To: design team
Subject: kick-off, folding heavy-lift quadcopter

An operator that surveys farmland and drops off supplies wants its own fleet of folding heavy-lift quadcopters. It flies them daily from the back of a van and repairs them in its own workshop. We plan 200 aircraft a year, each complete with drives, autopilot and landing gear.

**Ratings**
- 1100 mm diagonally between rotor axes.
- 5 kg of payload.
- 9 kg ready to fly, with battery but without payload.
- 10 minutes of hover at full payload, leaving a fifth of the charge.
- Static thrust at least 1.5 times the full take-off weight.

**What it must fit**
- The operator's packs: 44.4 V, 16 Ah, 4 kg, soft-sided, 152 × 190 × 65 mm.
- Its payload carriers: two crossbars 120 mm apart, each held by two M4 screws at 240 mm centres. The load beneath is up to 180 mm wide between the landing gear and 300 mm high.
- The van's locker: a 650 mm cube for the folded aircraft, propellers still on.

**Use**
- One person unfolds it and changes the pack without tools.
- It lands at up to 1 m/s on hard ground without lasting damage, and stands safely on a 15 degree slope.
- It flies in dry weather, but from dusty tracks and wet grass.
- It follows automatic routes by satellite position and compass. The compass must return to the same heading after service.

**Repair**
- A damaged arm with its motor, a landing leg or a propeller is exchanged in the field with hand tools and no soldering.

Materials, processes, suppliers and layout are open. Show me the loads behind the main sizes, and tell me plainly where a target can't be reached.

## Design

**What the loads ask**

I start from the heaviest case. My mass budget is body 2.56 kg, landing gear 0.53, four arms at 0.54, four rotors at 0.25, eight blades at 0.05 and the 4 kg pack: 10.65 kg. With 5 kg below it the aircraft takes off at 15.7 kg, or 154 N. Each rotor carries 38.5 N in hover, and I size the structure for 70 N per rotor.

**Rotors that just miss each other**

On an 1100 mm diagonal, neighbouring axes are 778 mm apart. I choose 712 mm propellers, which leaves 66 mm between tips. A 600 mm propeller would leave more air but needs 712/600 = 1.19 times the power for the same thrust, and hover time matters more.

A direct outrunner of 95 rpm/V suits 44.4 V. Its peak of 2.3 N m at 3700 rpm is 890 W. For 69 N, a disc of 0.398 m² ideally needs about 580 W, so the blades must reach 65 % efficiency, which is reasonable. Hover at full load takes 2.3 × 38.5/69 = 1.28 N m. At the 63 A I plan on for wind and control, against 42 A in still air, it becomes 1.28 × 1.5^(2/3) = 1.68 N m. A 10 mm stator stack, rated 1.3 N m, could burn out a winding there and bring the aircraft down. I take a 16 mm stack: 1.3 × 16/10 = 2.08, so I order it rated for 2 N m, at 0.1 kg more per motor. The fifth above 1.68 covers the guess in the blades' efficiency. A geared motor could be smaller, but adds a wearing part to each arm. On a full pack the direct motor reaches 4100 rpm for seconds, and 69 × (4100/3700)² = 85 N. Two 6901 bearings carry each shaft; rated about 2.9 kN apiece, they find that little.

The blades fold on M4 pivots, between a milled hub and a 3 mm top plate. The hub's four screws pass through the plate, so the balanced propeller comes off whole. At 4100 rpm each blade pulls on its pivot with about 0.05 × 0.155 × 429² = 1400 N; pivot and root are still to be calculated for that, with lift and fatigue.

**Which way the arms fold**

Arms could swing sideways on upright pins or drop on level ones. Sideways, lift would bend the hinge lugs, and a latch would have to hold the arm in yaw. On a level pin, thrust closes the joint against a solid stop, so I fold downward.

This sets the body's height. The motor's edge reaches 405 mm past the pin. With the pin 423 mm up, the hanging motor clears the floor by about 25 mm.

At full thrust the joint sees 70 N × 0.364 m = 25.5 N m. The stop pad lies about 51 mm above the pin, so pad and pin each take about 500 N, or 600 at 85 N. The 5 mm hardened pin, in double shear, then sees 15 MPa. Below the pad the socket's flange is relieved by 0.3 mm, so contact stays high, where the lever is longest.

A sprung catch on top carries the arm's weight on the ground, and about nine times that for an instant in a 1 m/s landing. The arm lifts 0.3 degrees off it in flight, so the hook always drops in. Four nested disc springs pull the pin with 2330 N, which puts 330 MPa on its 3 mm neck. With 2 N m of friction twisting it too, that comes to about 730; hardened 420 steel yields near 1300. The springs give an estimated 3.1 to 4.0 N m of friction against up to 2.65 N m of arm weight, so the arm stays where it is put while they are new. Wear of 0.05 mm takes about 15 % off, and it could sink; how often the nuts need resetting is to be tested. Three springs would give 2.3 to 3.0 N m, and at the low end the arm would drop.

**Arm tubes and the hover frequency**

The arm is a teardrop tube, 46 mm deep and 20 mm wide with a 1 mm wall. Bending at the socket's mouth is 70 N × 328 mm over 893 mm³, or 26 MPa, and 31 at 85 N; 6063-T6 yields at 170. Stiffness decides the section. With 0.7 kg at the tip it rings at about 68 Hz upright and 33 Hz sideways. Phenolic laminate, at 8 GPa against 69, would bring the sideways figure down to 11 Hz.

Carbon laminate would be as stiff and take roughly half a kilogram off the frame. I stay with aluminium because a bent tube or plate shows its damage to an operator who inspects his own fleet. That costs mass the target doesn't allow, so the choice stays open until the operator answers.

**A body built round the pack**

Slung below, the pack would take the payload's room. On top, it would displace the autopilot and crowd the compass. I slide it between two 2 mm 6061 plates, 68 mm apart. On a 0.5 mm film it leaves 2.5 mm above. The plates can't be thinner, since flush M3 heads are 1.85 mm deep. Phenolic guides 156 mm apart steer the pack and insulate beside it. A hatch with a quarter-turn knob, a thumb-screwed clamp and a hand plug make the change tool-free.

Four milled brackets join the plates at the corners and carry the arms. Two aluminium angles hold the four 60 A speed controllers behind slotted panels, and also the payload's M4 nuts.

**Landing on two legs**

Four legs would crowd the folded arms, so I use two, splayed 21 degrees, each on a long skid. The track is 556 mm. The leg brackets stand 208 mm apart at their closest, and the body is 415 mm up.

I estimate the gear's stiffness at 100 N/mm. A 1 m/s landing at 15.7 kg then peaks near 1400 N, or 700 N per leg. At the clamp's mouth the lever is 140 mm, so a 22 × 1 mm tube sees 98 N m over 331 mm³: about 295 MPa. The 20 × 0.8 mm skid takes 350 N near each end, 173 mm from its fitting, over 223 mm³: about 270 MPa. 6061 would bend at 240; 7075-T6 yields at 460. Milled knees inside the body pass the leg's moment to both plates as push and pull, so the bottom plate alone doesn't have to bend.

**Processes for 200 aircraft**

Plates and slotted panels are laser cut. Brackets, sockets, saddles and hubs are milled, because 800 or fewer of each don't justify casting dies and their bores need machining anyway; inside corners are therefore rounded for the cutter. Motor parts are turned, with the seats that must run true cut in one chucking. The arm's section is extruded, and the legs are drawn tube. The canopy is vacuum formed in ASA and routed, so it is one sheet with open facets. Blades are moulded in PA6-GF30: 800 of each hand a year, with a twist that must repeat. Small nylon latch parts are printed.

**Leads across the fold**

Three phase leads run from each controller into the corner bracket and make a loop that pays out as the arm folds. They end in a keyed plug at the arm's root, within reach once the arm is down. A rubber liner keeps them off the edges of the window by which they enter the bracket. The main leads run as a close pair from the battery socket to the distribution board, to keep their field at the compass small. The compass sits on a post above the canopy; a cross pin at its foot and a screw point in a dimple at its head fix the heading.

**Building and mending it**

Motors are closed first, then arms are bonded and wired on the bench. The bottom plate takes controllers, knees, leg brackets and corner brackets; panels and guides stand in its slots, and the equipped top plate closes the box. Legs, arms, canopy, antenna and propellers follow, and the pack goes in last.

In the field an arm comes off with one plug, two nuts and a pin. A leg with its skid is held by one pinch screw, a propeller by four screws. A motor on its own is a bench job: its leads are soldered to the socket in the arm.

**Check against the brief**

- Rotor diagonal, 1100 mm: met.
- Payload, 5 kg: missed until the arm tubes ring clear of the rotors. The motors can carry it, with 1.28 N m in hover and 1.68 in wind against 2 rated; to be tested in flight with the new tubes.
- Ready to fly, 9 kg: missed, at about 10.7 kg. Carbon alone wouldn't close the gap: 10.65 − 0.5 − 9 leaves 1.15 kg, before any heavier arms. Can the operator live with the extra mass, or is a lighter frame worth more than damage that shows?
- Hover, 10 minutes: to be tested. Shaft power of 1490 W at 80 % drive efficiency is 42 A. I plan on 63 A for wind and control, and 12.8 Ah then lasts 12 minutes.
- Thrust, 1.5 times: to be tested; four rotors at 69 N give about 1.8.
- Pack and crossbars: met, with 156 × 67.5 mm for the pack's 152 × 65, and M4 nuts at 240 × 120 mm. Load space: met, with 208 mm of width and over 400 mm of height.
- Locker, 650 mm cube: met with the present arms, at about 590 × 540 × 590 mm; to be measured again with the new ones. Nothing on the aircraft stops the rotors from turning, so four red hook-and-loop straps, 25 × 500 mm, must come with it and are still to be modelled; each ties a pair of folded blades to its arm.
- Unfolding and pack change without tools: met. An arm lifts with (4.0 + 2.65)/0.364 = 18 N at the motor and latches itself; the pack needs only knob, thumb screw and plug.
- Landing at 1 m/s: with both skids flat on the ground and free to spread, the tubes hold by calculation, at 295 MPa against 460. Skids that grip make the gear stiffer, and that peak must be worked out; one-sided landings, clamps, bolts, plates and arm catches are to be drop tested.
- Slope, 15 degrees: met against tipping. The centre of mass is below 460 mm and the skids reach 248 mm fore and aft, so it tips at about 28. Grip on wet grass is to be tested.
- Dust and wet grass: to be tested. Motors and body vents are open, and the bearings are listed as plain 6901; they must become shielded 6901-2Z.
- Automatic routes: to be tested in flight; autopilot, satellite receiver and compass are aboard.
- Compass heading after service: to be tested.
- Field exchange: met for arm, leg and propeller.

The weak spot I watch most is vibration. The rotors turn at about 38 Hz in empty hover and 46 Hz at full load, not far above the arms' 33 Hz sideways, and real joints will lower that a little. The two blades also beat at 76 Hz in empty hover, near the arms' 68 Hz upright. Rotors that slow by an eighth in a descent meet both, and an arm that resonates can break in flight. The arm tube misses what it needs here: a section that rings clear of both beats at every hover weight and in descents, to be worked out with the joints' give. Socket and motor mount must follow it, and it may cost mass and locker room. That tube, with its socket and motor mount, isn't in the model that follows yet, and it holds up the release. Every propeller must be balanced, and the first hovers logged.

design.py (build123d, millimetres) builds the pieces and their assembly, and ends with product, the parts list, where each made piece names the folder of its shop programs. Its other words: bodies: what moves as one, the first standing still; joins: how the copies of a body hold; joints: a tree, each at 0 in the pose drawn; stops: copies that meet at the end of a range; followers: pushed along until they touch; springs: their two ends; cables: drawn only; order: each copy with the way it comes from, and how far; show: about six seconds of the product at work; limbs: a latch, tab or flap that bends as part of its piece; carries: the load of its use; yearly: how many are made in a year; spec: the ratings, loads, sizes and flows of such a product; drives: what moves each axis; tools: tool points with their payload; balances: it walks, flies, swims or balances. Part 1 of 3:

FILE: design.py
"""Folding heavy-lift quadcopter of 1100 mm wheelbase. Millimetres and degrees; the hatch faces -y."""

from math import asin, cos, degrees, radians, sin, sqrt, tan

from build123d import *


# ---------------------------------------------------------------- sizes

PITCH = {3: 0.5, 4: 0.7}
CLEAR = {3: 3.4, 4: 4.5}
NUT_FLATS = {3: 5.5, 4: 7}
INSIDE_R = 3.2  # milled inside corners, for a 6 mm cutter
LEAD_IN = 0.5
COUNTERSINK_D = 6.72  # ISO 10642 M3


# Body
BODY_UNDER, BODY_TOP = 415, 487
PLATE, PANEL, VENT_SHEET = 2, 2, 1.5
PLATE_SIDE, PLATE_CORNER = 290, 185
BAY_FLOOR, BAY_ROOF = BODY_UNDER + PLATE, BODY_TOP - PLATE
BAY = BAY_ROOF - BAY_FLOOR
PANEL_AT, PANEL_LENGTH = 142, 200
PANEL_ANGLES = (90, 180, 270)
TAB_AT, TAB_LENGTH = 55, 20
VENTS, VENT_PITCH, VENT_WIDTH, VENT_HEIGHT = 12, 15, 7, 46
WALL_AT, WALL_LENGTH, WALL_ANGLES = 79, 190, (90, 270)  # the battery's guides
SPACER_D, SPACER_SPOTS = 6, [(-40, 120), (40, 120)]
FLOOR_WINDOW, FLOOR_RIB, FLOOR_GRID, PLATE_WINDOW_R = (30, 40), 8, (4, 4), 8  # under the battery
AIR_WINDOW = 56  # from the canopy into the bay
ROOF_WINDOWS = [((50, 68), (42, 48)), ((59, 0), (24, 72)), ((50, -60), (42, 32))]  # middle and size, on each side under the canopy
ROUND_HOLE, ROUND_HOLES_AT = 13, (148.5, 169)
PAYLOAD_SPOTS, CLINCH_HOLE = [(120, -60), (120, 60)], 5.4  # two M4 threads on each side

# Hatch
HATCH_WIDTH, HATCH_GAP = 218, 0.5
HATCH_OUT, HATCH_IN = -PANEL_AT - PANEL / 2, -PANEL_AT + PANEL / 2
HATCH_SLOTS_X, HATCH_SLOTS_Z, HATCH_SLOT = (-69, -23, 23, 69), (429, 476.5), (40, 4)
HATCH_STOP_X, HATCH_STOP_Z, HATCH_STOP_DEPTH = 104, (432, 449.5), 9
HINGE_Y, HINGE_WIDTH, HINGE_LEAF, HINGE_HOLE_X, HINGE_HOLE_UP, HINGE_HOLE_IN = -148.5, 18, 3, 5, 9, 15
HINGE_Z = BODY_UNDER - HINGE_LEAF / 2  # the open hinge stays under the sill
HATCH_SWING, KNOB_TURN = 180, 90
KNOB_Z, KNOB_D, KNOB_HEIGHT, KNOB_SHANK, KNOB_HOLE, KNOB_FLATS = 462, 16, 7, 8, 8.2, 6
POINTER_WIDTH, POINTER_DEPTH, POINTER_TAIL = 2.5, 1.5, 3
CAM_THICK, CAM_WIDTH, CAM_HUB, CAM_REACH, CAM_BEVEL, CAM_BEVEL_ANGLE = 2.5, 12, 20, 27, 2.5, 30
LATCH_FLOOR, WAVE_GAP, KEEPER_LENGTH, KEEPER_PLAY = 1.5, 0.6, 34, 0.8
LATCH_DEPTH = LATCH_FLOOR + WAVE_GAP + CAM_THICK
PEG_D, PEG_SPOTS = 3, [(-13, 3), (13, 3)]
FINGER_LENGTH, FINGER_THICK, NOSE_R, NOSE_AT = 14, 2.2, 1.5, 10.7  # the detent

# Arms: front left, front right, rear right, rear left. An arm's origin is its fold pin, x runs along its tube.
WHEELBASE = 1100
ARM_ANGLES = (225, 315, 45, 135)
RISE, FOLD = 4.5, 90
FOLD_PLAY = 0.3  # the arm lifts so far off its catch before it meets the bracket, so that the hook always drops in
FACE_LEAN = RISE + FOLD_PLAY
FOLD_R, FOLD_Z = 195, 423
KNUCKLE = 6
TUBE_WIDTH, TUBE_DEPTH, TUBE_TOP, TAIL_R, TUBE_WALL = 20, 46, 52, 3, 1
ROUND_Z, TAIL_Z = TUBE_TOP - TUBE_WIDTH / 2, TUBE_TOP - TUBE_DEPTH + TAIL_R
TAIL_RELIEF = 3.5  # room for the cutter in the tube's seats

# Corner bracket
BRACKET_BACK, BRACKET_WIDTH, BRACKET_RAIL = 124.5, 38, 9
BRACKET_BACK_R = 7  # the front brackets' flanks and these corners funnel the battery between its guides
BRACKET_SCREW_R, BRACKET_SCREW_Y = (129, 179), 14.5
BRACKET_SPOTS = [(r, y) for r in BRACKET_SCREW_R for y in (-BRACKET_SCREW_Y, BRACKET_SCREW_Y)]
POCKET_BACK, POCKET_FRONT, POCKET_WIDTH = 133.5, 173.5, 32
WINDOW_WIDTH, WINDOW_DEPTH, WINDOW_R, BRACE = 22, 24, 4.5, 5
WINDOW_BACK, WINDOW_FRONT, WINDOW_LOW, WINDOW_HIGH = POCKET_BACK + 0.5, POCKET_FRONT - 6, BRACKET_RAIL, BAY - BRACKET_RAIL
LINER_THICK, LINER_WALL, RUBBER_GRIP = 3, 2.2, 0.2
FORK_GAP, FORK_PLAY = 24, 0.2
PIN_D, PIN_JOURNAL, PIN_PLAY, PIN_HEAD, PIN_HEAD_HEIGHT, PIN_HEAD_GAP, PIN_KEY, PIN_KEY_DEPTH = 5, 7, 0.04, 9, 2, 0.3, 3, 2.5
PIN_THREAD, PIN_THREAD_LENGTH, PIN_RELIEF_D, PIN_RELIEF = 4, 11.1, 3, 1.2
DISC_D, DISC_BORE, DISC_STACK, JAM_NUT = 12, 4.2, 2.48, 2
BUSH_D, BUSH_LENGTH, BUSH_FLANGE_D, BUSH_FLANGE = 7, 8, 11, 1
THREAD_DEPTH = 7
PRESS, TUBE_PLAY = 0.04, 0.1  # on the diameter: metal pressed into metal, a tube in its seat

# Arm socket, and its catch
SOCKET_MOUTH, SOCKET_FLOOR, SOCKET_WALL, SOCKET_PLAY = 36, -3, 2.5, 0.1
FLANGE_THICK, FLANGE_WIDTH, FLANGE_FOOT = 4, 30, 12
STOP_Z, STOP_RELIEF = 46, 0.3  # the flange meets the bracket only above this height
KNUCKLE_WIDTH, KEEL_WIDTH, KEEL_Z = 22, 11, -3
GUSSET_FOOT, GUSSET_TIP = (KNUCKLE, 2), (23, 26)
SPINE_WIDTH, SPINE_Z, SPINE_R = 16, 55.5, 4.2
TUBE_PIN, TUBE_PIN_X, TUBE_PIN_LENGTH = 3, 18, 24
PHASE_Z, PHASE_PITCH, PHASE_SCREW_AT, PHASE_WAY = 26, 7, 15.5, (23, 11)  # MR60 panel socket
PHASE_BODY, PHASE_NOSE, PHASE_FLANGE, PHASE_PLUG = (21, 9, 12), (17, 5.5, 8), (38, 14, 2), 10
SLIT, SAW_D = 1.2, 50
SOCKET_PINCH, SOCKET_SAW_AT = (SOCKET_MOUTH - 4.5, 1), (SOCKET_MOUTH + 6, -8)
CATCH_X, CATCH_Z, CATCH_LUG_R, CATCH_WIDTH, CATCH_PIN, CATCH_HOLE, CATCH_SWING = 6, 60, 4, 8, 3, 3.1, 15
CATCH_LAND = (17, 18.5)
CATCH_TAIL_UNDER = CATCH_LAND[0] * sin(radians(CATCH_SWING)) + (SPINE_Z - CATCH_Z) * cos(radians(CATCH_SWING))
SPRING_X, SPRING_D, SPRING_WIRE, SPRING_COILS, SPRING_FREE, SPRING_SEAT_D = 15, 5, 0.6, 4, 9, 5.5
SPRING_FOOT, SPRING_HEAD = SPINE_Z - 1, CATCH_Z + 2

# Motor
SADDLE_TOP, SADDLE_SPLIT, SADDLE_PILOT = 55, 37, 1.5
MOUNT_LENGTH, MOUNT_WIDTH, MOUNT_WAIST, MOUNT_BOSS_Z = 50, 36, 23, 7.5
MOTOR_SQUARE = 28
MOTOR_SPOTS = [(x * MOTOR_SQUARE / 2, y * MOTOR_SQUARE / 2) for x in (-1, 1) for y in (-1, 1)]
LEAD_X, LEAD_WAY, LEAD_R, LEAD_SLOT, LEAD_BUSH_LENGTH, LEAD_TAB = -18.5, (7, 10.5), 2.2, (11, 14), 8, 11
END_CAP_THICK, END_CAP_SPIGOT, END_CAP_NOSE = 2, 3, 9
BEARING_BORE, BEARING_D, BEARING_WIDTH, INNER_RING_D, OUTER_RING_BORE = 12, 24, 6, 15.8, 16.4  # 6901
JOURNAL, BEARING_SEAT = 12.005, 23.995  # k5 and K7; the outer rings lie between the lip and the saddle
BASE_D, BASE_SHOULDER, BASE_FLOOR, BASE_BOSS_D, BASE_HEIGHT, BASE_POCKET_D = 54, 8.5, 7.5, 28, 27, 46.5
BASE_VENT_D, BASE_VENT_R, OUTER_SPACER_BORE, SPACER_WEB_BORE, SPACER_RECESS = 7, 18.75, 21, 15.5, 1
STATOR_D, STATOR_BORE, STATOR_STACK, SLOTS, POLES = 72, 50, 16, 36, 42
RING_D, RING_Z, RING_HEIGHT = 79.6, 7.5, 18
BELL_D, BELL_SKIRT, BELL_RIM, BELL_CEILING, BELL_TOP, BELL_SEAT_D = 82, 5.5, 29.5, 31, 35.5, 36
BELL_STEP_D, BELL_SEAMS, BELL_SEAM = 74, (8, 26.5), (0.8, 0.3)
PILOT_D, PILOT_HEIGHT, PROP_CIRCLE = 15, 2, 24
END_WASHER_THICK = 2.4
SPACER_LENGTH, INNER_SPACER_D, INNER_SPACER_BORE = 8.75, 15, 12.1
SHAFT_BORE, SHAFT_BORE_DEPTH, SHAFT_END, BELL_BORE = 8, 22, SADDLE_PILOT + 0.2, 12.5
BOND = 0.05

# Propeller
PROP_D, PIVOT_R, PIVOT_HOLE = 712, 34, 4.1
HUB_BOSS_D, HUB_WING_Z, HUB_WING, HUB_END_D, HUB_BLOCK_WIDTH, HUB_SCREW_Z = 32, 41, 4, 19, 26, 41
HUB_PLATE, HUB_PLATE_WIDTH, HUB_COUNTERBORE = 3, 30, 6
ROOT_THICK, ROOT_WIDTH, ROOT_R, ROOT_LENGTH, GATE_FLAT = 6, 22, 10, 14, 9.5
SLEEVE_D, WASHER_D, WASHER_THICK = 6, 18, 0.5
BLADE_FOLD = 90
BLADE_Z = HUB_WING_Z + HUB_WING + WASHER_THICK + ROOT_THICK / 2
HUB_TOP = BLADE_Z + ROOT_THICK / 2 + WASHER_THICK
MOTOR_X = (WHEELBASE / 2 - FOLD_R + (SADDLE_TOP + BLADE_Z) * sin(radians(RISE))) / cos(radians(RISE))
TUBE_LENGTH = MOTOR_X + MOUNT_LENGTH / 2 - SOCKET_FLOOR
# From the pivot; leading edge y, z; trailing edge y, z; thickness; height of the two edges
BLADE_ROWS = [
    (ROOT_LENGTH, ROOT_WIDTH / 2, 0, -ROOT_WIDTH / 2, 0, ROOT_THICK, ROOT_THICK),
    (33, 15, 0.5, -19, -6, 5.4, 2.5),
    (50, 17.5, 1, -37.5, -18, 5, 0.8),
    (134, 17.5, 1, -29, -11, 4.5, 0.8),
    (218, 17.5, 1, -20.5, -6, 3.4, 0.8),
    (300, 16, 1.5, -13, -2.5, 2, 0.8),
    (312, 12, 1.2, -11.5, -2, 1.8, 0.8),
    (PROP_D / 2 - PIVOT_R, 3, 0.3, -10.5, -1.7, 1.5, 0.8),
]
BLADE_SPANS = (BLADE_ROWS[:3], BLADE_ROWS[2:6], BLADE_ROWS[5:])  # neck, wing, tip
ROTOR_POSE = (90, 90, 87, 89)

# Landing gear. A leg's origin is on its skid's axis, z runs up the leg.
TRACK, SPLAY = 556, 21
LEG_D, LEG_WALL, LEG_LENGTH, SKID_D, SKID_WALL, SKID_LENGTH = 22, 1, 405, 20, 0.8, 490
FOAM_D, FOAM_LENGTH, FOAM_RIBS, FOAM_GROOVE = 33, 105, 8, (2.5, 0.8)
PLUG_THICK, PLUG_SPIGOT = 3, 8
TEE_D, TEE_LENGTH, TEE_BLOCK, TEE_HEIGHT, TEE_SHOULDER = 26, 45, 29, 40, 14.5
TEE_WEB, TEE_WEB_Z, TEE_PINCH, TEE_SEAT = 10, 32, (18.5, 26), 12
LEG_REACH = (BODY_UNDER - FOAM_D / 2) / cos(radians(SPLAY))
LEG_TOP_X = TRACK / 2 - LEG_REACH * sin(radians(SPLAY))
LEG_FLANGE_X, LEG_FLANGE_LENGTH, LEG_FLANGE = (-21, 17), 52, 3.5
LEG_BOSS_D, LEG_BOSS_FROM, LEG_BOSS_TO, LEG_LUG_R, LEG_LUG_WIDTH = 27, -13, -36, 4.5, 10
LEG_RIB_WIDTH, LEG_RIB_REACH = 5, 16.5
LEG_PINCH, LEG_SAW_AT = (18.5, LEG_BOSS_TO + LEG_LUG_R), (24, LEG_BOSS_TO - 6)
LEG_SEAT = TEE_SEAT + LEG_LENGTH - LEG_REACH
LEG_BOLT_X, LEG_BOLT_Y = (-15, 10), 21
LEG_BOLT_SPOTS = [(x, y) for x in LEG_BOLT_X for y in (-LEG_BOLT_Y, LEG_BOLT_Y)]
KNEE_THICK, KNEE_FOOT, KNEE_HEAD, KNEE_SPINE, KNEE_SCREW_X, KNEE_THREAD = 8, 10, 11, 15, 110.5, 9

# Canopy: the corners of its right half, from the top plate
CANOPY_SHEET, CANOPY_WALL, CANOPY_INSIDE = 2, 1.7, 0.982  # the sheet, its wall when drawn, and the inside as a share of the outside
RIDGE, BROW, CHEVRON = (38, -44, 84), (0, -50, 81), (0, -60, 57)
ROOF_SLOPE = 16
SHOULDER, CROWN = [(x, y, RIDGE[2] - (y - RIDGE[1]) * tan(radians(ROOF_SLOPE))) for x, y in ((73, 31), (59, 81))]
CANOPY_FOOT = [(0, -144), (84, -87), (128, 0), (84, 87), (45, 115)]
CANOPY_NOSE, CANOPY_RIM, CANOPY_TAB = -130, 1, 11
NOTCH_WIDTH, NOTCH_Y = 7, 108  # for the arming button's lead

# Antenna
ANTENNA_Y, ANTENNA_TOP, ANTENNA_D, LID_THICK, LID_SCREW_R, LID_TURN = -48, 588.5, 64, 2, 27.5, 12
DISH_HEIGHT, DISH_RIM, DISH_STEM_D, DISH_STEM, DISH_ROOM_D, DISH_ROOM, DISH_SEAT = 15, 6, 14, 6, 46, 5, 8
POST_D, POST_BORE, POST_HOLE, POST_SLOT = 8, 6, 10, (3.5, 14)
POST_PIN, POST_PIN_Z, POST_PIN_LENGTH, DIMPLE_D, DIMPLE_HOLE = 2, 18, 10, 2.4, 1
MODULE_SIDE, MODULE_THICK, MODULE_KEY, NEST_DEPTH, NEST_PLAY = 30, 4.5, 7, 1.5, 0.1
FOOT_D, FOOT_FLANGE, FOOT_STEM_D, FOOT_HEIGHT, FOOT_FLOOR, FOOT_SCREW_R = 24, 4, 11, 28, 6, 8.8
DISH_Z = ANTENNA_TOP - LID_THICK - DISH_HEIGHT
POST_LENGTH = DISH_Z + DISH_SEAT - BODY_TOP - FOOT_FLOOR

# Battery and electrics
PACK_WIDTH, PACK_LENGTH, PACK_HEIGHT, PACK_FRONT = 152, 190, 65, -78  # two soft 6S 16 Ah packs side by side
FILM, FILM_LIP = 0.5, 2  # the liner under the pack, and how far it overhangs the plate's windows
PACK_UNDER = BAY_FLOOR + FILM
PACK_NOSE, PACK_NOSE_X, PACK_LEAD_Z = (40, 12, 40), -44, 443
BUFFER_D, BUFFER_BORE, BUFFER_LENGTH = 20, 5, 60
CLAMP_X, CLAMP_LENGTH, CLAMP_LEG, CLAMP_WALL, CLAMP_SCREW_AT = 52, 40, 25, 3, 15.5
PAD_HEIGHT, PAD_THICK, PAD_SQUEEZE = 20, 5, 1.5
CLAMP_Y = PACK_FRONT - PAD_THICK + PAD_SQUEEZE
CLAMP_SPOT = (CLAMP_X, CLAMP_Y - CLAMP_SCREW_AT)
QS8_AT, QS8_SIZE, QS8_PITCH, QS8_NOSE, QS8_PLUG = (17, -88), (30, 15, 16.5), 15, (26, 11, 12), 22
QS8_EAR_AT, QS8_EAR, QS8_BOOT = 20.5, 4, (18, 10, 9)
ANGLE_X, ANGLE_BASE, ANGLE_HEIGHT, ANGLE_WALL, ANGLE_LENGTH = 100, 40, 50, 3, 144
ESC_LENGTH, ESC_HEIGHT, ESC_THICK, ESC_EAR, ESC_EAR_AT, ESC_PAD = 67, 39, 19, 2.5, 37.5, 0.5
ESC_SHIFT, ESC_Z = 18, 451
GROMMET_SPOTS = [(x, y) for x in (-93.5, 93.5) for y in (-30, 30)]
GROMMET_HOLE, GROMMET_LIP = 22, 2
BUTTON_Y, BUTTON_D = 130, 12
AERIAL_SPOTS, AERIAL_HOLE, AERIAL_LENGTH, AERIAL_BARB = [(-128, 82), (128, 82)], 4, 35, 3
PLUG_GRIP = 0.04
BOARD_SIZE, BOARD_THICK, BOARD_LIFT = (90, 80), 1.6, 5
BOARD_SPOTS = [(x, y) for x in (-38, 38) for y in (-13, 13)]
BOARD_TOP = BODY_TOP + BOARD_LIFT + BOARD_THICK
XT60_PINS, XT60_PITCH, XT60_SIZE, XT60_NOSE, XT60_PLUG = (37, 30), 7.2, (15.5, 8.2), 7.4, 20
INLET_SPOTS = [(QS8_AT[0] + x, -34.5) for x in (-5, 5)]  # plus, minus
POWER_SOCKET_Y = 36.5
PILLAR, DAMPER = 16, 8
DECK_Z = BOARD_TOP + PILLAR + DAMPER
AUTOPILOT_SIZE, SIGNAL_PLUG, ANTENNA_PLUG, SIGNAL_SEAT = (44, 70, 14), (7, 4, 7), (5, 2.8, 5), 3
PORT_Z = DECK_Z + PANEL + AUTOPILOT_SIZE[2] / 2
RECEIVER_AT, RECEIVER_SIZE = (-8, 72), (34, 18, 7)
PHASE_D, FEED_D, MAIN_D, SIGNAL_D, COAX_D = 3, 3.5, 6.5, 2, 1.2
FEED_SPREAD = 2.2  # each lead of a controller's pair, from the pair's middle

ON, UNDER = (Align.CENTER, Align.CENTER, Align.MIN), (Align.CENTER, Align.CENTER, Align.MAX)
SIDE = Plane.XZ  # sketch x, y are the piece's x, z

# ---------------------------------------------------------------- helpers


def turned(x, z, angle):
    """The point x, z swung anticlockwise about the origin."""
    a = radians(angle)
    return x * cos(a) - z * sin(a), x * sin(a) + z * cos(a)


def drill(d, depth):
    """A hole down from each current location."""
    Cylinder(d / 2, depth, align=UNDER, mode=Mode.SUBTRACT)


def tap(d, depth):
    """A blind thread down from each current location; its core hole runs on by three pitches."""
    drill(d, depth)
    drill(d - PITCH[d], depth + 3 * PITCH[d])


def seat(d, depth):
    """A hole down from each current location, with a lead-in."""
    drill(d, depth)
    Cone(d / 2, d / 2 + LEAD_IN, LEAD_IN, align=UNDER, mode=Mode.SUBTRACT)


def countersink(depth):
    """A hole for a flush M3 screw, down from each current location."""
    CounterSinkHole(CLEAR[3] / 2, COUNTERSINK_D / 2, depth, counter_sink_angle=90)


def corners_near(sketch, *points):
    """The sketch's corner that lies nearest to each point."""
    return [sketch.vertices().sort_by_distance((*point, 0))[0] for point in points]


def both_sides(*points):
    return [(side * x, y) for x, y in points for side in (-1, 1)]


def lathe_part(*profile):
    """A round piece from its half section: radius, height."""
    with BuildPart() as piece:
        with BuildSketch(SIDE):
            Polygon(*profile)
        revolve(axis=Axis.Z)
    return piece.part


def ring(outside, bore, length):
    with BuildPart() as piece:
        Cylinder(outside / 2, length, align=ON)
        Hole(bore / 2)
    return piece.part


def teardrop(grow=0.0, relief=False):
    """The arm tube's section, round side up, grown all round."""
    top, span = TUBE_WIDTH / 2, ROUND_Z - TAIL_Z
    flank = (top**2 - TAIL_R**2 + span**2) / (2 * (top - TAIL_R))
    x, z = turned(TAIL_R + grow, 0, -degrees(asin(span / (flank - TAIL_R))))
    with BuildSketch() as section:
        with BuildLine():
            ThreePointArc((-top - grow, ROUND_Z), (0, TUBE_TOP + grow), (top + grow, ROUND_Z))
            RadiusArc((top + grow, ROUND_Z), (x, TAIL_Z + z), flank + grow)
            ThreePointArc((x, TAIL_Z + z), (0, TAIL_Z - TAIL_R - grow), (-x, TAIL_Z + z))
            RadiusArc((-x, TAIL_Z + z), (-top - grow, ROUND_Z), flank + grow)
        make_face()
        if relief:
            with Locations((0, TAIL_Z)):
                Circle(TAIL_RELIEF)
    return section.sketch


def lozenge(width):
    """The plan of a hub's plates: round ends on the blade pivots, joined by tangents to a round middle."""
    lean = degrees(asin((width - HUB_END_D) / 2 / PIVOT_R))
    (a, b), (c, d) = turned(0, width / 2, -lean), turned(0, HUB_END_D / 2, -lean)
    with BuildSketch() as plan:
        with BuildLine():
            for s in (1, -1):
                ThreePointArc((-s * a, s * b), (0, s * width / 2), (s * a, s * b))
                Line((s * a, s * b), (s * (PIVOT_R + c), s * d))
                ThreePointArc((s * (PIVOT_R + c), s * d), (s * (PIVOT_R + HUB_END_D / 2), 0), (s * (PIVOT_R + c), -s * d))
                Line((s * (PIVOT_R + c), -s * d), (s * a, -s * b))
        make_face()
    return plan.sketch


def at_corners(*spots):
    """Spots along and across the arms' line, on all four corners."""
    return [turned(r, y, angle) for angle in ARM_ANGLES for r, y in spots]


CANOPY_SPOTS = at_corners((BRACKET_SCREW_R[0], 0))
FOOT_SPOTS = [(x, ANTENNA_Y) for x in (-FOOT_SCREW_R, FOOT_SCREW_R)]
LID_SPOTS = [turned(r, 0, LID_TURN) for r in (-LID_SCREW_R, LID_SCREW_R)]
PROP_SPOTS = [turned(PROP_CIRCLE / 2, 0, angle) for angle in (45, 135, 225, 315)]
PIVOT_SPOTS = [(PIVOT_R, 0), (-PIVOT_R, 0)]
ANGLE_BOLT_SPOTS = [(LEG_TOP_X + x, y) for x, y in LEG_BOLT_SPOTS]
ESC_EAR_SPOTS = [(s * ESC_SHIFT + ear, ESC_Z - BAY_FLOOR) for s in (1, -1) for ear in (-ESC_EAR_AT, ESC_EAR_AT)]
HINGE_FOOT_SPOTS = both_sides((HINGE_HOLE_X, HINGE_Y + HINGE_HOLE_IN))
HATCH_SCREW_SPOTS = both_sides(*[(HATCH_STOP_X, z) for z in HATCH_STOP_Z])
HINGE_LEAF_SPOTS = both_sides((HINGE_HOLE_X, HINGE_Z + HINGE_HOLE_UP))
KNEE_SPOTS = both_sides((KNEE_SCREW_X, -LEG_BOLT_Y), (KNEE_SCREW_X, LEG_BOLT_Y))
QS8_SPOTS = [(QS8_AT[0] + x, QS8_AT[1]) for x in (-QS8_EAR_AT, QS8_EAR_AT)]
ROOF_SPOTS = BOARD_SPOTS + FOOT_SPOTS + QS8_SPOTS  # over the battery
KEEPER_Y, KEEPER_WIDTH = HATCH_IN + LATCH_DEPTH - CAM_THICK / 2, CAM_THICK + KEEPER_PLAY

# ---------------------------------------------------------------- body


def plate_blank():
    """What both plates share: outline, slots for panels and guides, screws of brackets and spacers."""
    with BuildSketch() as plan:
        Rectangle(PLATE_SIDE, PLATE_SIDE)
        Rectangle(2 * PLATE_CORNER, 2 * PLATE_CORNER, rotation=45, mode=Mode.INTERSECT)
        fillet(plan.vertices(), 3)
        for distance, angles, thick in ((PANEL_AT, PANEL_ANGLES, VENT_SHEET), (WALL_AT, WALL_ANGLES, PANEL)):
            with Locations(*[Rot(Z=angle) * Pos(x, -distance) for angle in angles for x in (-TAB_AT, TAB_AT)]):
                SlotCenterToCenter(TAB_LENGTH, thick + 0.2, mode=Mode.SUBTRACT)
        with Locations(*at_corners(*BRACKET_SPOTS), *SPACER_SPOTS):
            Circle(CLEAR[3] / 2, mode=Mode.SUBTRACT)
    return plan.sketch


def make_top_plate():
    """Nothing stands below it where the battery slides."""
    with BuildPart() as plate:
        with BuildSketch():
            add(plate_blank())
            RectangleRounded(AIR_WINDOW, AIR_WINDOW, 10, mode=Mode.SUBTRACT)
            for middle, size in ROOF_WINDOWS:
                with Locations(*both_sides(middle)):
                    RectangleRounded(*size, PLATE_WINDOW_R, mode=Mode.SUBTRACT)
            with Locations(QS8_AT):
                RectangleRounded(QS8_SIZE[0] + 0.4, QS8_SIZE[1] + 0.4, 2, mode=Mode.SUBTRACT)
        extrude(amount=PLATE)
        with BuildSketch(), Locations((0, KEEPER_Y)):  # keeper of the hatch's cam
            SlotOverall(KEEPER_LENGTH, KEEPER_WIDTH)
        extrude(amount=PLATE, mode=Mode.SUBTRACT)
        chamfer(plate.edges(Select.LAST).group_by(Axis.Z)[0], LEAD_IN)
        with Locations(*at_corners(*[(r, 0) for r in ROUND_HOLES_AT])):
            Hole(ROUND_HOLE / 2)
        with Locations(*CANOPY_SPOTS, *KNEE_SPOTS):
            Hole(CLEAR[3] / 2)
        with Locations(*[Pos(x, y) * Rot(X=180) for x, y in ROOF_SPOTS]):
            countersink(PLATE)
        with Locations(*GROMMET_SPOTS):
            Hole(GROMMET_HOLE / 2)
    return plate.part


def floor_windows(lip=0.0):
    """They let air to the battery."""
    with BuildSketch() as windows:
        with Locations((0, PACK_FRONT + PACK_LENGTH / 2)), GridLocations(*[side + FLOOR_RIB for side in FLOOR_WINDOW], *FLOOR_GRID):
            RectangleRounded(*[side - 2 * lip for side in FLOOR_WINDOW], PLATE_WINDOW_R - lip)
    return windows.sketch


def make_bottom_plate():
    """The battery slides over it from the sill."""
    with BuildPart() as plate:
        with BuildSketch():
            add(plate_blank())
            add(floor_windows(), mode=Mode.SUBTRACT)
        extrude(amount=PLATE)
        with Locations(*[(x, y, PLATE) for x, y in HINGE_FOOT_SPOTS]):
            countersink(PLATE)
        with Locations(*both_sides(*ANGLE_BOLT_SPOTS, *PAYLOAD_SPOTS)):
            Hole(CLEAR[4] / 2)
        with Locations(CLAMP_SPOT):
            Hole(CLINCH_HOLE / 2)
        with Locations(*AERIAL_SPOTS):
            Hole(AERIAL_HOLE / 2)
    return plate.part


def make_pack_liner():
    """Self-adhesive film, on elastic acrylic tape, that keeps the soft pack off the plate and its windows' edges. It ends at the buffers"""
    with BuildPart() as film:
        with BuildSketch():
            with Locations((0, SPACER_SPOTS[0][1] - BUFFER_D / 2)):
                RectangleRounded(PACK_WIDTH, PACK_LENGTH, 3, align=(Align.CENTER, Align.MAX))
            add(floor_windows(FILM_LIP), mode=Mode.SUBTRACT)
        extrude(amount=FILM)
    return film.part


def panel_blank(length):
    """A wall between the plates, with two tabs into each."""
    with BuildSketch() as outline:
        RectangleRounded(length, BAY, 2)
        with Locations(*both_sides((TAB_AT, 0))):
            Rectangle(TAB_LENGTH, BAY + 2 * PLATE)
        for x in (-TAB_AT, TAB_AT):  # reliefs beside the tabs
            with Locations((x, 0)), GridLocations(TAB_LENGTH + 2.5, BAY, 2, 2):
                Circle(1.25, mode=Mode.SUBTRACT)
    return outline.sketch


def make_slotted_panel():
    with BuildPart() as panel:
        with BuildSketch():
            add(panel_blank(PANEL_LENGTH))
            with GridLocations(VENT_PITCH, 0, VENTS, 1):
                SlotOverall(VENT_HEIGHT, VENT_WIDTH, rotation=90, mode=Mode.SUBTRACT)
        extrude(amount=VENT_SHEET)
    return panel.part


def make_battery_guide():
    """Its two rails guide the pack, and air passes between them to the inner controller"""
    with BuildPart() as guide:
        with BuildSketch():
            add(panel_blank(WALL_LENGTH))
            with GridLocations(36, 0, 5, 1):
                RectangleRounded(28, 42, 6, mode=Mode.SUBTRACT)
        extrude(amount=PANEL)
    return guide.part


def make_plate_spacer():
    with BuildPart() as spacer:
        Cylinder(SPACER_D / 2, BAY, align=ON)
        chamfer(spacer.edges().filter_by(GeomType.CIRCLE), 0.3)
        with Locations(Pos(Z=BAY), Rot(X=180)):
            tap(3, THREAD_DEPTH)
    return spacer.part


def make_hatch():
    """Lies flat, outer face up; its y counts from the body's underside."""
    with BuildPart() as hatch:
        with BuildSketch():
            with Locations((0, PLATE + BAY / 2)):
                RectangleRounded(HATCH_WIDTH, BAY - 2 * HATCH_GAP, 2)
            with Locations(*[(x, z - BODY_UNDER) for x in HATCH_SLOTS_X for z in HATCH_SLOTS_Z]):
                SlotOverall(*HATCH_SLOT, mode=Mode.SUBTRACT)
        extrude(amount=PANEL)
        with Locations(*[(x, z - BODY_UNDER) for x, z in HATCH_SCREW_SPOTS + HINGE_LEAF_SPOTS]):
            Hole(CLEAR[3] / 2)
        with Locations((0, KNOB_Z - BODY_UNDER)):
            Hole(KNOB_HOLE / 2)
            with Locations(*PEG_SPOTS):
                Hole(CLEAR[3] / 2)
    return hatch.part


def make_hatch_stop():
    """Stands on the hatch's inner face; its bevel shuts against the corner bracket"""
    reach = -HATCH_IN - BRACKET_WIDTH / 2 * sqrt(2) - HATCH_STOP_X
    edge, span = HATCH_WIDTH / 2 - HATCH_STOP_X, HATCH_STOP_Z[1] - HATCH_STOP_Z[0]
    with BuildPart() as stop:
        with BuildSketch(SIDE):
            Polygon((-4, 0), (edge, 0), (edge, reach - edge), (reach - HATCH_STOP_DEPTH, HATCH_STOP_DEPTH), (-4, HATCH_STOP_DEPTH))
        extrude(amount=span / 2 + 4, both=True)
        with GridLocations(0, span, 1, 2):
            Hole(1.15)
    return stop.part


def make_knob():
    """Its shank points to -z; two flats carry the cam, and end short of its face so that the screw clamps it. Its slot points along the cam."""
    neck, end = PANEL + LATCH_DEPTH - CAM_THICK, PANEL + LATCH_DEPTH - 0.2
    with BuildPart() as knob:
        Cylinder(KNOB_D / 2, KNOB_HEIGHT, align=ON)
        chamfer(knob.edges().sort_by(Axis.Z)[-1], 1)
        Cylinder(KNOB_SHANK / 2, end, align=UNDER)
        with Locations(*[(s * (KNOB_FLATS + 4) / 2, 0, -neck) for s in (-1, 1)]):
            Box(4, KNOB_SHANK, CAM_THICK, align=UNDER, mode=Mode.SUBTRACT)
        with Locations(Pos(Z=-end) * Rot(X=180)):
            tap(4, THREAD_DEPTH)
        with BuildSketch(Plane.XY.offset(KNOB_HEIGHT)), Locations((0, KNOB_D / 2 - POINTER_TAIL)):
            SlotCenterToCenter(KNOB_D, POINTER_WIDTH, rotation=90)
        extrude(amount=-POINTER_DEPTH, mode=Mode.SUBTRACT)
    return knob.part


def cam_blank():
    """The detent's nose lies in one notch when the hatch is locked, and in the other when it is free."""
    with BuildPart() as blank:
        with BuildSketch():
            with Locations((0, (CAM_REACH - CAM_WIDTH / 2) / 2)):
                SlotCenterToCenter(CAM_REACH - CAM_WIDTH / 2, CAM_WIDTH, rotation=90)
            Circle(CAM_HUB / 2)
            with Locations(*[turned(0, -NOSE_AT, angle) for angle in (0, KNOB_TURN)]):
                Rectangle(2 * NOSE_R, 2 * NOSE_R, rotation=45, mode=Mode.SUBTRACT)
        extrude(amount=CAM_THICK)
        with BuildSketch():
            Circle(KNOB_SHANK / 2 + 0.1)
            Rectangle(KNOB_FLATS + 0.2, KNOB_D, mode=Mode.INTERSECT)
        extrude(amount=CAM_THICK, mode=Mode.SUBTRACT)
    return blank.part


def make_cam():
    """Its bevel draws a hatch that stands ajar shut."""
    with BuildPart() as cam:
        add(cam_blank())
        with Locations(Pos(0, CAM_REACH - CAM_BEVEL, CAM_THICK) * Rot(X=-CAM_BEVEL_ANGLE)):
            Box(CAM_HUB, CAM_HUB, CAM_THICK, align=ON, mode=Mode.SUBTRACT)
    return cam.part


def make_latch_plate():
    """Its pegs stand in the hatch. Two posts end the cam's quarter turn, and the nose of its finger is the detent"""
    flank, root, finger = CAM_WIDTH / 2, -FINGER_LENGTH, -NOSE_AT - FINGER_THICK
    with BuildPart() as plate:
        with BuildSketch():
            with Locations((root - 6, -8.5)):
                Rectangle(FINGER_LENGTH + 22, 20.5, align=Align.MIN)
            Circle(KNOB_HOLE / 2 + 0.2, mode=Mode.SUBTRACT)
        extrude(amount=-LATCH_FLOOR)
        with BuildSketch():
            with Locations((-flank, 8.5)):  # locked
                Rectangle(6, 3.5, align=(Align.MAX, Align.MIN))
            with Locations((CAM_HUB / 2, -flank)):  # free
                Rectangle(6, 5, align=(Align.MIN, Align.MAX))
            with Locations((root, finger - 1)):  # the finger's root
                Rectangle(6, 10, align=(Align.MAX, Align.MIN))
        extrude(amount=-LATCH_DEPTH)
        with BuildSketch(Plane.XY.offset(-LATCH_DEPTH)):
            with Locations((root, finger)):
                Rectangle(FINGER_LENGTH + NOSE_R, FINGER_THICK, align=Align.MIN)
            with Locations((0, -NOSE_AT)):
                Circle(NOSE_R)
        extrude(amount=LATCH_DEPTH - 0.4)
        with Locations(*PEG_SPOTS):
            Cylinder(PEG_D / 2, PANEL, align=ON)
    return plate.part


def canopy_dome(share=1.0):
    """The faceted solid that stands on the top plate."""
    nose, front, side, rear, tail = [(x, y, 0) for x, y in CANOPY_FOOT]
    mirrored = lambda points: [(-x, y, z) for x, y, z in reversed(points)]
    half = [(front, CHEVRON, nose), (front, BROW, CHEVRON), (front, RIDGE, BROW), (front, side, RIDGE), (side, SHOULDER, RIDGE),
            (side, rear, SHOULDER), (rear, CROWN, SHOULDER), (rear, tail, CROWN)]
    across = [[BROW, RIDGE] + mirrored([RIDGE]), *[row + mirrored(row) for row in ([RIDGE, SHOULDER, CROWN], [CROWN, tail])],
              [nose, front, side, rear, tail] + mirrored([front, side, rear, tail])]
    facets = [Face(Wire.make_polygon([Vector(point) * share for point in points])) for points in half + [mirrored(f) for f in half] + across]
    return Solid(Shell(facets))


def make_canopy():
    """Formed from one sheet and trimmed; the trimmed nose stands off the plate and lets air in."""
    foot = CANOPY_FOOT[1:]
    with BuildPart() as canopy:
        Box(PLATE_SIDE + 10, PLATE_SIDE + 10, CANOPY_WALL, align=ON)
        add(canopy_dome())
        add(canopy_dome(CANOPY_INSIDE), mode=Mode.SUBTRACT)
        with BuildSketch() as trim:
            Polygon((0, CANOPY_NOSE), *foot, *[(-x, y) for x, y in reversed(foot)])
            offset(amount=CANOPY_RIM)
            with Locations(*[Rot(Z=angle) * Pos(BRACKET_SCREW_R[0] - 6, 0) for angle in ARM_ANGLES]):
                SlotCenterToCenter(12, CANOPY_TAB)
            fillet(corners_near(trim, *at_corners(*[(BRACKET_SCREW_R[0] - 9, s * CANOPY_TAB / 2) for s in (-1, 1)])), INSIDE_R)
            with Locations((0, NOTCH_Y + 10)):
                SlotOverall(20, NOTCH_WIDTH, rotation=90, mode=Mode.SUBTRACT)
        extrude(trim.sketch, amount=RIDGE[2], mode=Mode.INTERSECT)
        with Locations(*CANOPY_SPOTS):
            Hole(CLEAR[3] / 2)
        with Locations((0, ANTENNA_Y)):
            Hole(POST_HOLE / 2)
    return canopy.part


# ---------------------------------------------------------------- fold joint


def upper_window(grow=0.0):
    """The triangle above the brace in a bracket's side."""
    with BuildSketch() as window:
        Polygon((WINDOW_BACK, WINDOW_LOW + BRACE), (WINDOW_FRONT - BRACE / 2, WINDOW_HIGH), (WINDOW_BACK, WINDOW_HIGH))
        fillet(window.vertices(), 4.2)
        if grow:
            offset(amount=grow)
    return window.sketch


def back_window(grow=0.0):
    with BuildSketch() as window, Locations((0, BAY / 2)):
        RectangleRounded(WINDOW_WIDTH + 2 * grow, WINDOW_HIGH - WINDOW_LOW + 2 * grow, WINDOW_R + grow)
    return window.sketch


def make_corner_bracket():
    """Stands on the bottom plate, x along the diagonal from the body's centre. Its face leans by the arm's rise in flight."""
    pin = (FOLD_R, FOLD_Z - BAY_FLOOR)
    face = lambda z: FOLD_R - KNUCKLE / cos(radians(FACE_LEAN)) - (z - pin[1]) * tan(radians(FACE_LEAN))
    from_pin = lambda x, z: tuple(a + b for a, b in zip(pin, turned(x, z, FACE_LEAN)))
    arm = Pos(pin[0], 0, pin[1]) * Rot(Y=-FACE_LEAN)
    with BuildPart() as bracket:
        with BuildSketch(SIDE) as side:
            with BuildLine():
                Polyline(from_pin(0, KNUCKLE), from_pin(-KNUCKLE, KNUCKLE), (face(BAY), BAY), (BRACKET_BACK, BAY), (BRACKET_BACK, 0), (FOLD_R, 0))
                ThreePointArc((FOLD_R, 0), from_pin(KNUCKLE, 0), from_pin(0, KNUCKLE))
            make_face()
            fillet(corners_near(side, from_pin(-KNUCKLE, KNUCKLE)), 4.2)
            with Locations(pin):
                Circle(PIN_D / 2, mode=Mode.SUBTRACT)
        extrude(amount=BRACKET_WIDTH / 2, both=True)
        fillet(bracket.edges().filter_by(Axis.Z).group_by(Axis.X)[0], BRACKET_BACK_R)
        with BuildSketch(SIDE) as windows:  # two triangles beside a brace
            Polygon((WINDOW_BACK + BRACE / 2, WINDOW_LOW), (WINDOW_FRONT, WINDOW_LOW), (WINDOW_FRONT, WINDOW_HIGH - BRACE))
            fillet(windows.vertices(), 4.2)
            add(upper_window())
        extrude(amount=BRACKET_WIDTH, both=True, mode=Mode.SUBTRACT)
        with BuildSketch(), Locations(((POCKET_BACK + POCKET_FRONT) / 2, 0)):
            RectangleRounded(POCKET_FRONT - POCKET_BACK, POCKET_WIDTH, 5.5)
        extrude(amount=BAY, mode=Mode.SUBTRACT)
        with BuildSketch(Plane.YZ.offset(BRACKET_BACK)):  # cable ways, back and front
            add(back_window())
        extrude(amount=POCKET_BACK - BRACKET_BACK + 0.5, mode=Mode.SUBTRACT)
        with BuildSketch(Plane(arm * Plane.YZ.location)), Locations((0, 28)):
            RectangleRounded(WINDOW_WIDTH, 48, WINDOW_R)
        extrude(amount=-WINDOW_DEPTH, mode=Mode.SUBTRACT)
        with Locations(arm * Pos(KNUCKLE, FORK_PLAY / 2)):  # the fork; the knuckle is drawn against its -y ear
            Box(4 * KNUCKLE, FORK_GAP + FORK_PLAY, 6 * KNUCKLE, mode=Mode.SUBTRACT)
        with Locations(SIDE), Locations(pin):
            drill(PIN_JOURNAL, BRACKET_WIDTH)
        with Locations(*[Pos(r, y, BAY) for r, y in BRACKET_SPOTS], *[Pos(r, y) * Rot(X=180) for r, y in BRACKET_SPOTS]):
            tap(3, THREAD_DEPTH)
        with Locations((BRACKET_SCREW_R[0], 0, BAY)):
            drill(3, BRACKET_RAIL)
    return bracket.part

def liner(window):
    """A rubber frame that keeps the phase leads off a window's edges"""
    with BuildPart() as frame:
        with BuildSketch():
            add(window(RUBBER_GRIP))
            add(window(-LINER_WALL), mode=Mode.SUBTRACT)
        extrude(amount=LINER_THICK)
    return frame.part


def make_back_liner():
    return liner(back_window)


def make_side_liner():
    return liner(upper_window)


PHASE_SPOTS = both_sides((PHASE_SCREW_AT, 0))
PHASE_FACE = Pos(-KNUCKLE, 0, PHASE_Z) * Rot(Y=-90)  # x is up, z looks into the bracket


def make_arm_socket():
    """Thrust presses the top of its flange on the bracket; the flat under its knuckle ends the fold.

    The tube is bedded in epoxy over its whole seat, held by the pinch screw while that cures, and pinned.
    """
    face = -KNUCKLE + FLANGE_THICK
    with BuildPart() as socket:
        with BuildSketch(Plane.YZ.offset(face)) as sleeve:
            add(teardrop(SOCKET_WALL))
            with Locations((0, SPINE_Z)):
                Rectangle(SPINE_WIDTH, 10, align=(Align.CENTER, Align.MAX))
            with Locations((0, KEEL_Z)):
                RectangleRounded(KEEL_WIDTH, 16, 2, align=(Align.CENTER, Align.MIN))
            fillet(corners_near(sleeve, *both_sides((SPINE_WIDTH / 2, TUBE_TOP))), SPINE_R)
        extrude(amount=SOCKET_MOUTH - face)
        with BuildSketch(Plane.YZ.offset(-KNUCKLE)) as flange:
            with Locations((0, FLANGE_FOOT)):
                Rectangle(FLANGE_WIDTH, SPINE_Z - FLANGE_FOOT, align=(Align.CENTER, Align.MIN))
            fillet(flange.vertices().group_by(Axis.Y)[-1], 4)
            with Locations((0, 1)):
                Rectangle(KNUCKLE_WIDTH, FLANGE_FOOT, align=(Align.CENTER, Align.MIN))
            fillet(corners_near(flange, *both_sides((KNUCKLE_WIDTH / 2, FLANGE_FOOT))), INSIDE_R)
        extrude(amount=FLANGE_THICK)
        with BuildSketch(SIDE) as knuckle:
            Polygon((-KNUCKLE, ROUND_Z - 12), (-KNUCKLE, -KNUCKLE), (KNUCKLE, -KNUCKLE), GUSSET_FOOT, GUSSET_TIP, (GUSSET_TIP[0], ROUND_Z - 12))
            fillet(corners_near(knuckle, (-KNUCKLE, -KNUCKLE)), KNUCKLE + 1)
        extrude(amount=KNUCKLE_WIDTH / 2, both=True)
        with BuildSketch(Plane.YZ.offset(-KNUCKLE)) as relief:  # leaves the stop, and a land for the phase socket
            with Locations((0, STOP_Z)):
                Rectangle(2 * FLANGE_WIDTH, STOP_Z + KNUCKLE, align=(Align.CENTER, Align.MAX))
                Rectangle(PHASE_FLANGE[1], STOP_Z - PHASE_Z + PHASE_FLANGE[0] / 2, align=(Align.CENTER, Align.MAX), mode=Mode.SUBTRACT)
            fillet(corners_near(relief, *both_sides((PHASE_FLANGE[1] / 2, STOP_Z))), INSIDE_R)
        extrude(amount=STOP_RELIEF, mode=Mode.SUBTRACT)
        with BuildSketch(SIDE), Locations((CATCH_X, CATCH_Z)):  # lugs of the catch
            Circle(CATCH_LUG_R)
            Rectangle(2 * CATCH_LUG_R, CATCH_Z - SPINE_Z, align=(Align.CENTER, Align.MAX))
        extrude(amount=SPINE_WIDTH / 2, both=True)
        with Locations((CATCH_X, 0, SPINE_Z)):
            Box(4 * CATCH_LUG_R, CATCH_WIDTH + 0.2, 4 * CATCH_LUG_R, align=ON, mode=Mode.SUBTRACT)
        with BuildSketch(Plane.YZ.offset(SOCKET_FLOOR)):
            add(teardrop(SOCKET_PLAY))
        extrude(amount=SOCKET_MOUTH - SOCKET_FLOOR, mode=Mode.SUBTRACT)
        loft([Plane.YZ.offset(SOCKET_MOUTH - LEAD_IN + grow) * teardrop(SOCKET_PLAY + grow) for grow in (0, LEAD_IN)], ruled=True, mode=Mode.SUBTRACT)
        with Locations(Pos(SOCKET_MOUTH, 0, TAIL_Z) * Rot(Y=90)):
            seat(2 * TAIL_RELIEF, SOCKET_MOUTH - SOCKET_FLOOR)
        with BuildSketch(Plane(PHASE_FACE)):  # the phase socket's seat
            SlotOverall(*PHASE_WAY)
            with Locations(*PHASE_SPOTS):
                Circle(1.5)
        extrude(amount=-KNUCKLE, mode=Mode.SUBTRACT)
        with BuildSketch(SIDE), Locations(SOCKET_SAW_AT):
            Circle(SAW_D / 2)
        extrude(amount=SLIT / 2, both=True, mode=Mode.SUBTRACT)
        with Locations(SIDE):
            Hole(BUSH_D / 2)
            with Locations((CATCH_X, CATCH_Z)):
                Hole(CATCH_PIN / 2)
            with Locations((TUBE_PIN_X, ROUND_Z)):
                Hole(TUBE_PIN / 2)
            with Locations(SOCKET_PINCH):
                Hole(1.5)
                drill(CLEAR[3], KEEL_WIDTH)
        with Locations((SPRING_X, 0, SPINE_Z)):
            drill(SPRING_SEAT_D, SPINE_Z - SPRING_FOOT)
    return socket.part


def make_catch():
    """Rocks between its heel and the land of its tail. Its hook rides over the plate on a ramp and drops behind the bracket's front wall.

    The wall's edge bears above the pivot, so the arm's weight draws the hook in.
    """
    out, up = turned(CATCH_X, CATCH_Z, RISE)
    hook, edge, heel = POCKET_FRONT - FOLD_R - out, BAY_ROOF - FOLD_Z - up, SPINE_Z - CATCH_Z
    level = [turned(x, z, -RISE) for x, z in ((-9, 8.5), (hook - 4, 8.5), (hook - 7, 6.2), (hook - 7, 4.5), (hook - 1.7, -1), (hook - 0.25, -1), (hook, edge), (hook, 4.4), (-9, 4.4))]
    land = [turned(x, heel, CATCH_SWING) for x in CATCH_LAND]
    tail = [(-8, heel), (-5, heel), (0, heel + 0.6), (3, heel + 1.4), (5.5, CATCH_TAIL_UNDER), *land, (land[1][0], 3.8), (4, 4.5)]
    with BuildPart() as catch:
        with BuildSketch(SIDE) as side:
            Polygon(*level, *tail)
            fillet(corners_near(side, *level[-2:], tail[4]), 1.6)
            fillet(corners_near(side, *tail[-2:], level[0]), 2)
            Circle(CATCH_HOLE / 2, mode=Mode.SUBTRACT)
        extrude(amount=CATCH_WIDTH / 2, both=True)
        with Locations(Pos(SPRING_X - CATCH_X, 0, -1) * Rot(X=180)):
            drill(SPRING_SEAT_D, SPRING_HEAD - CATCH_Z + 1)
    return catch.part


def make_catch_spring():
    return ring(SPRING_D, SPRING_D - 2 * SPRING_WIRE, SPRING_HEAD - SPRING_FOOT)


# Along the fold pin, from under its head
PIN_SHOULDER = PIN_HEAD_GAP + (BRACKET_WIDTH - FORK_GAP) / 2
PIN_NECK = PIN_HEAD_GAP + BRACKET_WIDTH - PIN_RELIEF
PIN_LENGTH = PIN_NECK + PIN_RELIEF + PIN_THREAD_LENGTH


def make_fold_pin(stock=0.0):
    """Disc springs, centred on its thread, draw its shoulder against the knuckle, and the knuckle against the far ear.

    That takes up all end play, and the arm stays where it is put. Its two nuts are jammed together, and keep their setting when the arm turns the pin.
    """
    head, journal, shank, thread = PIN_HEAD / 2, (PIN_JOURNAL - PIN_PLAY) / 2 + stock, (PIN_D - PIN_PLAY) / 2 + stock, PIN_THREAD / 2
    with BuildPart() as pin:
        add(lathe_part((0, -PIN_HEAD_HEIGHT), (head - 0.5, -PIN_HEAD_HEIGHT), (head, 0.5 - PIN_HEAD_HEIGHT), (head, 0), (journal, 0), (journal, PIN_SHOULDER),
                       (shank, PIN_SHOULDER), (shank, PIN_NECK + thread - shank), (thread, PIN_NECK), (PIN_RELIEF_D / 2, PIN_NECK), (PIN_RELIEF_D / 2, PIN_NECK + PIN_RELIEF),
                       (thread, PIN_NECK + PIN_RELIEF), (thread, PIN_LENGTH - 0.5), (thread - 0.5, PIN_LENGTH), (0, PIN_LENGTH)))
        with BuildSketch(Plane.XY.offset(-PIN_HEAD_HEIGHT)):
            RegularPolygon(PIN_KEY / 2, 6, major_radius=False)
        extrude(amount=PIN_KEY_DEPTH, mode=Mode.SUBTRACT)
        with Locations(Pos(Z=-PIN_HEAD_HEIGHT) * Rot(X=180)):
            drill(PIN_KEY, PIN_KEY_DEPTH + LEAD_IN)
    return pin.part


def make_fold_bush():
    r = (BUSH_D + PRESS) / 2
    return lathe_part((PIN_D / 2, -BUSH_FLANGE), (BUSH_FLANGE_D / 2, -BUSH_FLANGE), (BUSH_FLANGE_D / 2, 0), (r, 0),
                      (r, BUSH_LENGTH - 0.5), (r - 0.3, BUSH_LENGTH), (PIN_D / 2, BUSH_LENGTH))


# ---------------------------------------------------------------- arm and motor mount


def make_arm_tube():
    with BuildPart() as tube:
        with BuildSketch(Plane.YZ):
            add(teardrop())
            add(teardrop(-TUBE_WALL), mode=Mode.SUBTRACT)
        extrude(amount=TUBE_LENGTH)
        with BuildSketch(Plane.XY.offset(TUBE_TOP)), Locations((MOTOR_X + LEAD_X - SOCKET_FLOOR, 0)):  # the motor's leads
            RectangleRounded(*LEAD_SLOT, LEAD_R)
        extrude(amount=-6, mode=Mode.SUBTRACT)
        with Locations(SIDE), Locations((TUBE_PIN_X - SOCKET_FLOOR, ROUND_Z)):
            Hole(TUBE_PIN / 2)
    return tube.part


SADDLE_PILOT_D = BEARING_D - 0.1


def make_motor_saddle():
    """Its pilot centres the motor, and backs the bearings' outer rings."""
    with BuildPart() as saddle:
        with BuildSketch(Plane.XY.offset(SADDLE_SPLIT)):
            RectangleRounded(MOUNT_LENGTH, MOUNT_WIDTH, 3)
            with Locations((LEAD_X, 0)):
                RectangleRounded(*LEAD_SLOT, LEAD_R, mode=Mode.SUBTRACT)
        extrude(amount=SADDLE_TOP - SADDLE_SPLIT)
        with Locations((0, 0, SADDLE_TOP)):
            Cylinder(SADDLE_PILOT_D / 2, SADDLE_PILOT, align=ON)
        Hole(INNER_RING_D / 2 + 1)
        with BuildSketch(Plane.YZ), Locations((0, ROUND_Z)):
            Circle(TUBE_WIDTH / 2 + SOCKET_PLAY)
            Rectangle(TUBE_WIDTH + 2 * SOCKET_PLAY, TUBE_WIDTH, align=(Align.CENTER, Align.MAX))
        extrude(amount=MOUNT_LENGTH, both=True, mode=Mode.SUBTRACT)
        with Locations(*MOTOR_SPOTS):
            Hole(CLEAR[4] / 2)
    return saddle.part


def make_lead_bush():
    """Lines the slot through saddle and tube, so that the motor's leads don't chafe"""
    with BuildPart() as bush:
        with BuildSketch():
            RectangleRounded(*[side + 3 * RUBBER_GRIP for side in LEAD_SLOT], LEAD_R)
            RectangleRounded(*LEAD_WAY, LEAD_R - 0.5, mode=Mode.SUBTRACT)
        extrude(amount=-LEAD_BUSH_LENGTH, taper=1)
    return bush.part


MOUNT_BOSS_D = MOUNT_WIDTH - MOTOR_SQUARE


def make_mount_cap():
    """Four screws clamp cap, saddle and motor metal to metal. The tube is bedded between cap and saddle in epoxy."""
    top, half, reach = SADDLE_SPLIT, MOUNT_WAIST / 2, (MOTOR_SQUARE + MOUNT_BOSS_D) / 2
    with BuildPart() as cap:
        with BuildSketch(Plane.XY.offset(MOUNT_BOSS_Z)) as plan:
            Rectangle(MOTOR_SQUARE, MOUNT_WAIST)
            with Locations(*MOTOR_SPOTS):
                Circle(MOUNT_BOSS_D / 2)
            with Locations(*both_sides((reach - MOUNT_BOSS_D / 4, 0))):
                Rectangle(MOUNT_BOSS_D / 2, MOTOR_SQUARE)
            fillet(corners_near(plan, *both_sides((reach - MOUNT_BOSS_D, half), (reach - MOUNT_BOSS_D, -half))), 5.2)
        extrude(amount=top - MOUNT_BOSS_Z)
        with BuildSketch(Plane.YZ):
            add(teardrop(SOCKET_WALL))
            Rectangle(MOUNT_WAIST, top, align=(Align.CENTER, Align.MIN), mode=Mode.INTERSECT)
        extrude(amount=MOUNT_LENGTH / 2, both=True)
        with BuildSketch(Plane.YZ) as keel:
            with Locations((0, TAIL_Z)):
                Circle(TAIL_R + SOCKET_WALL)
            with Locations((0, MOUNT_BOSS_Z)):
                Rectangle(MOUNT_WAIST - 2, MOUNT_BOSS_D, align=(Align.CENTER, Align.MIN))
            fillet(corners_near(keel, *both_sides((TAIL_R + SOCKET_WALL, MOUNT_BOSS_Z))), INSIDE_R)
        extrude(amount=reach, both=True)
        with BuildSketch(Plane.YZ):
            add(teardrop(SOCKET_PLAY, relief=True))
        extrude(amount=MOUNT_LENGTH, both=True, mode=Mode.SUBTRACT)
        with Locations(*MOTOR_SPOTS):
            Hole(CLEAR[4] / 2)
    return cap.part


def make_end_cap():
    """Lies flat, its spigot up; the spigot leaves room for glue."""
    with BuildPart() as cap:
        extrude(teardrop(1), amount=-END_CAP_THICK)
        with BuildSketch():
            add(teardrop(-TUBE_WALL - 0.15))
            add(teardrop(-2.5), mode=Mode.SUBTRACT)
        extrude(amount=END_CAP_SPIGOT)
        with Locations(Pos(0, ROUND_Z) * Rot(X=180)):  # hollow nose
            Cone(9, 7.5, END_CAP_NOSE, align=ON)
            Cone(7, 5.8, END_CAP_NOSE - END_CAP_THICK, align=ON, mode=Mode.SUBTRACT)
    return cap.part


# ---------------------------------------------------------------- motor

BASE_VENT_SPOTS = [turned(BASE_VENT_R, 0, angle) for angle in (0, 90, 270)]


def make_motor_base():
    """Both bearings go in from below, against the lip that takes the thrust."""
    lip, stack_top = SADDLE_PILOT + 2 * BEARING_WIDTH + SPACER_LENGTH, BASE_SHOULDER + STATOR_STACK
    with BuildPart() as base:
        with BuildSketch(SIDE):
            Polygon((BEARING_SEAT / 2 + 0.3, 0), (BASE_D / 2, 0), (BASE_D / 2, BASE_SHOULDER), (STATOR_BORE / 2 - BOND, BASE_SHOULDER),
                    (STATOR_BORE / 2 - BOND, stack_top - 0.5), (STATOR_BORE / 2 - 0.5, stack_top), (BASE_BOSS_D / 2, stack_top), (BASE_BOSS_D / 2, BASE_HEIGHT),
                    (OUTER_SPACER_BORE / 2, BASE_HEIGHT), (OUTER_SPACER_BORE / 2, lip), (BEARING_SEAT / 2, lip), (BEARING_SEAT / 2, 0.3))
        revolve(axis=Axis.Z)
        with BuildSketch(Plane.XY.offset(BASE_FLOOR)):
            Circle(BASE_POCKET_D / 2)
            Circle(BASE_BOSS_D / 2, mode=Mode.SUBTRACT)
        extrude(amount=BASE_HEIGHT, mode=Mode.SUBTRACT)
        with BuildSketch(), Locations((-BASE_BOSS_D / 2 - 0.3, 0)):  # takes the stator's lead tab, and clocks it
            RectangleRounded(BASE_D / 2, LEAD_TAB, 3.2, align=(Align.MAX, Align.CENTER))
        extrude(amount=BASE_HEIGHT, mode=Mode.SUBTRACT)
        with Locations(*BASE_VENT_SPOTS):
            Hole(BASE_VENT_D / 2)
        with Locations(*MOTOR_SPOTS):
            Hole(2)
    return base.part


def make_stator():
    """Laminated stack with its 36 coils and the tab on which the three phases end."""
    bore, tips = STATOR_BORE / 2, STATOR_D / 2
    with BuildPart() as stator:
        with BuildSketch(Plane.XY.offset(BASE_SHOULDER)):
            Circle(bore + 2.5)
            with PolarLocations((bore + tips) / 2, SLOTS):
                Rectangle(tips - bore - 1, 2.2)
            with PolarLocations(tips - 0.6, SLOTS):
                Rectangle(1, 4.8)
            Circle(bore, mode=Mode.SUBTRACT)
        extrude(amount=STATOR_STACK)
        with Locations((0, 0, BASE_SHOULDER + STATOR_STACK / 2)), PolarLocations(bore + 6.2, SLOTS):
            Box(6.4, 4.4, STATOR_STACK + 5)
        with Locations((-bore - 2.4, 0, BASE_SHOULDER)):
            Box(11.5, LEAD_TAB - 0.6, 3, align=(Align.MIN, Align.CENTER, Align.MAX))
    return stator.part


def make_magnet_ring():
    """Steel ring with its 42 magnets."""
    with BuildPart() as rotor:
        with BuildSketch():
            Circle(RING_D / 2)
            Circle(RING_D / 2 - 1.4, mode=Mode.SUBTRACT)
            with PolarLocations(STATOR_D / 2 + 1.5, POLES):
                Rectangle(2.2, 4.4)
        extrude(amount=RING_HEIGHT)
    return rotor.part
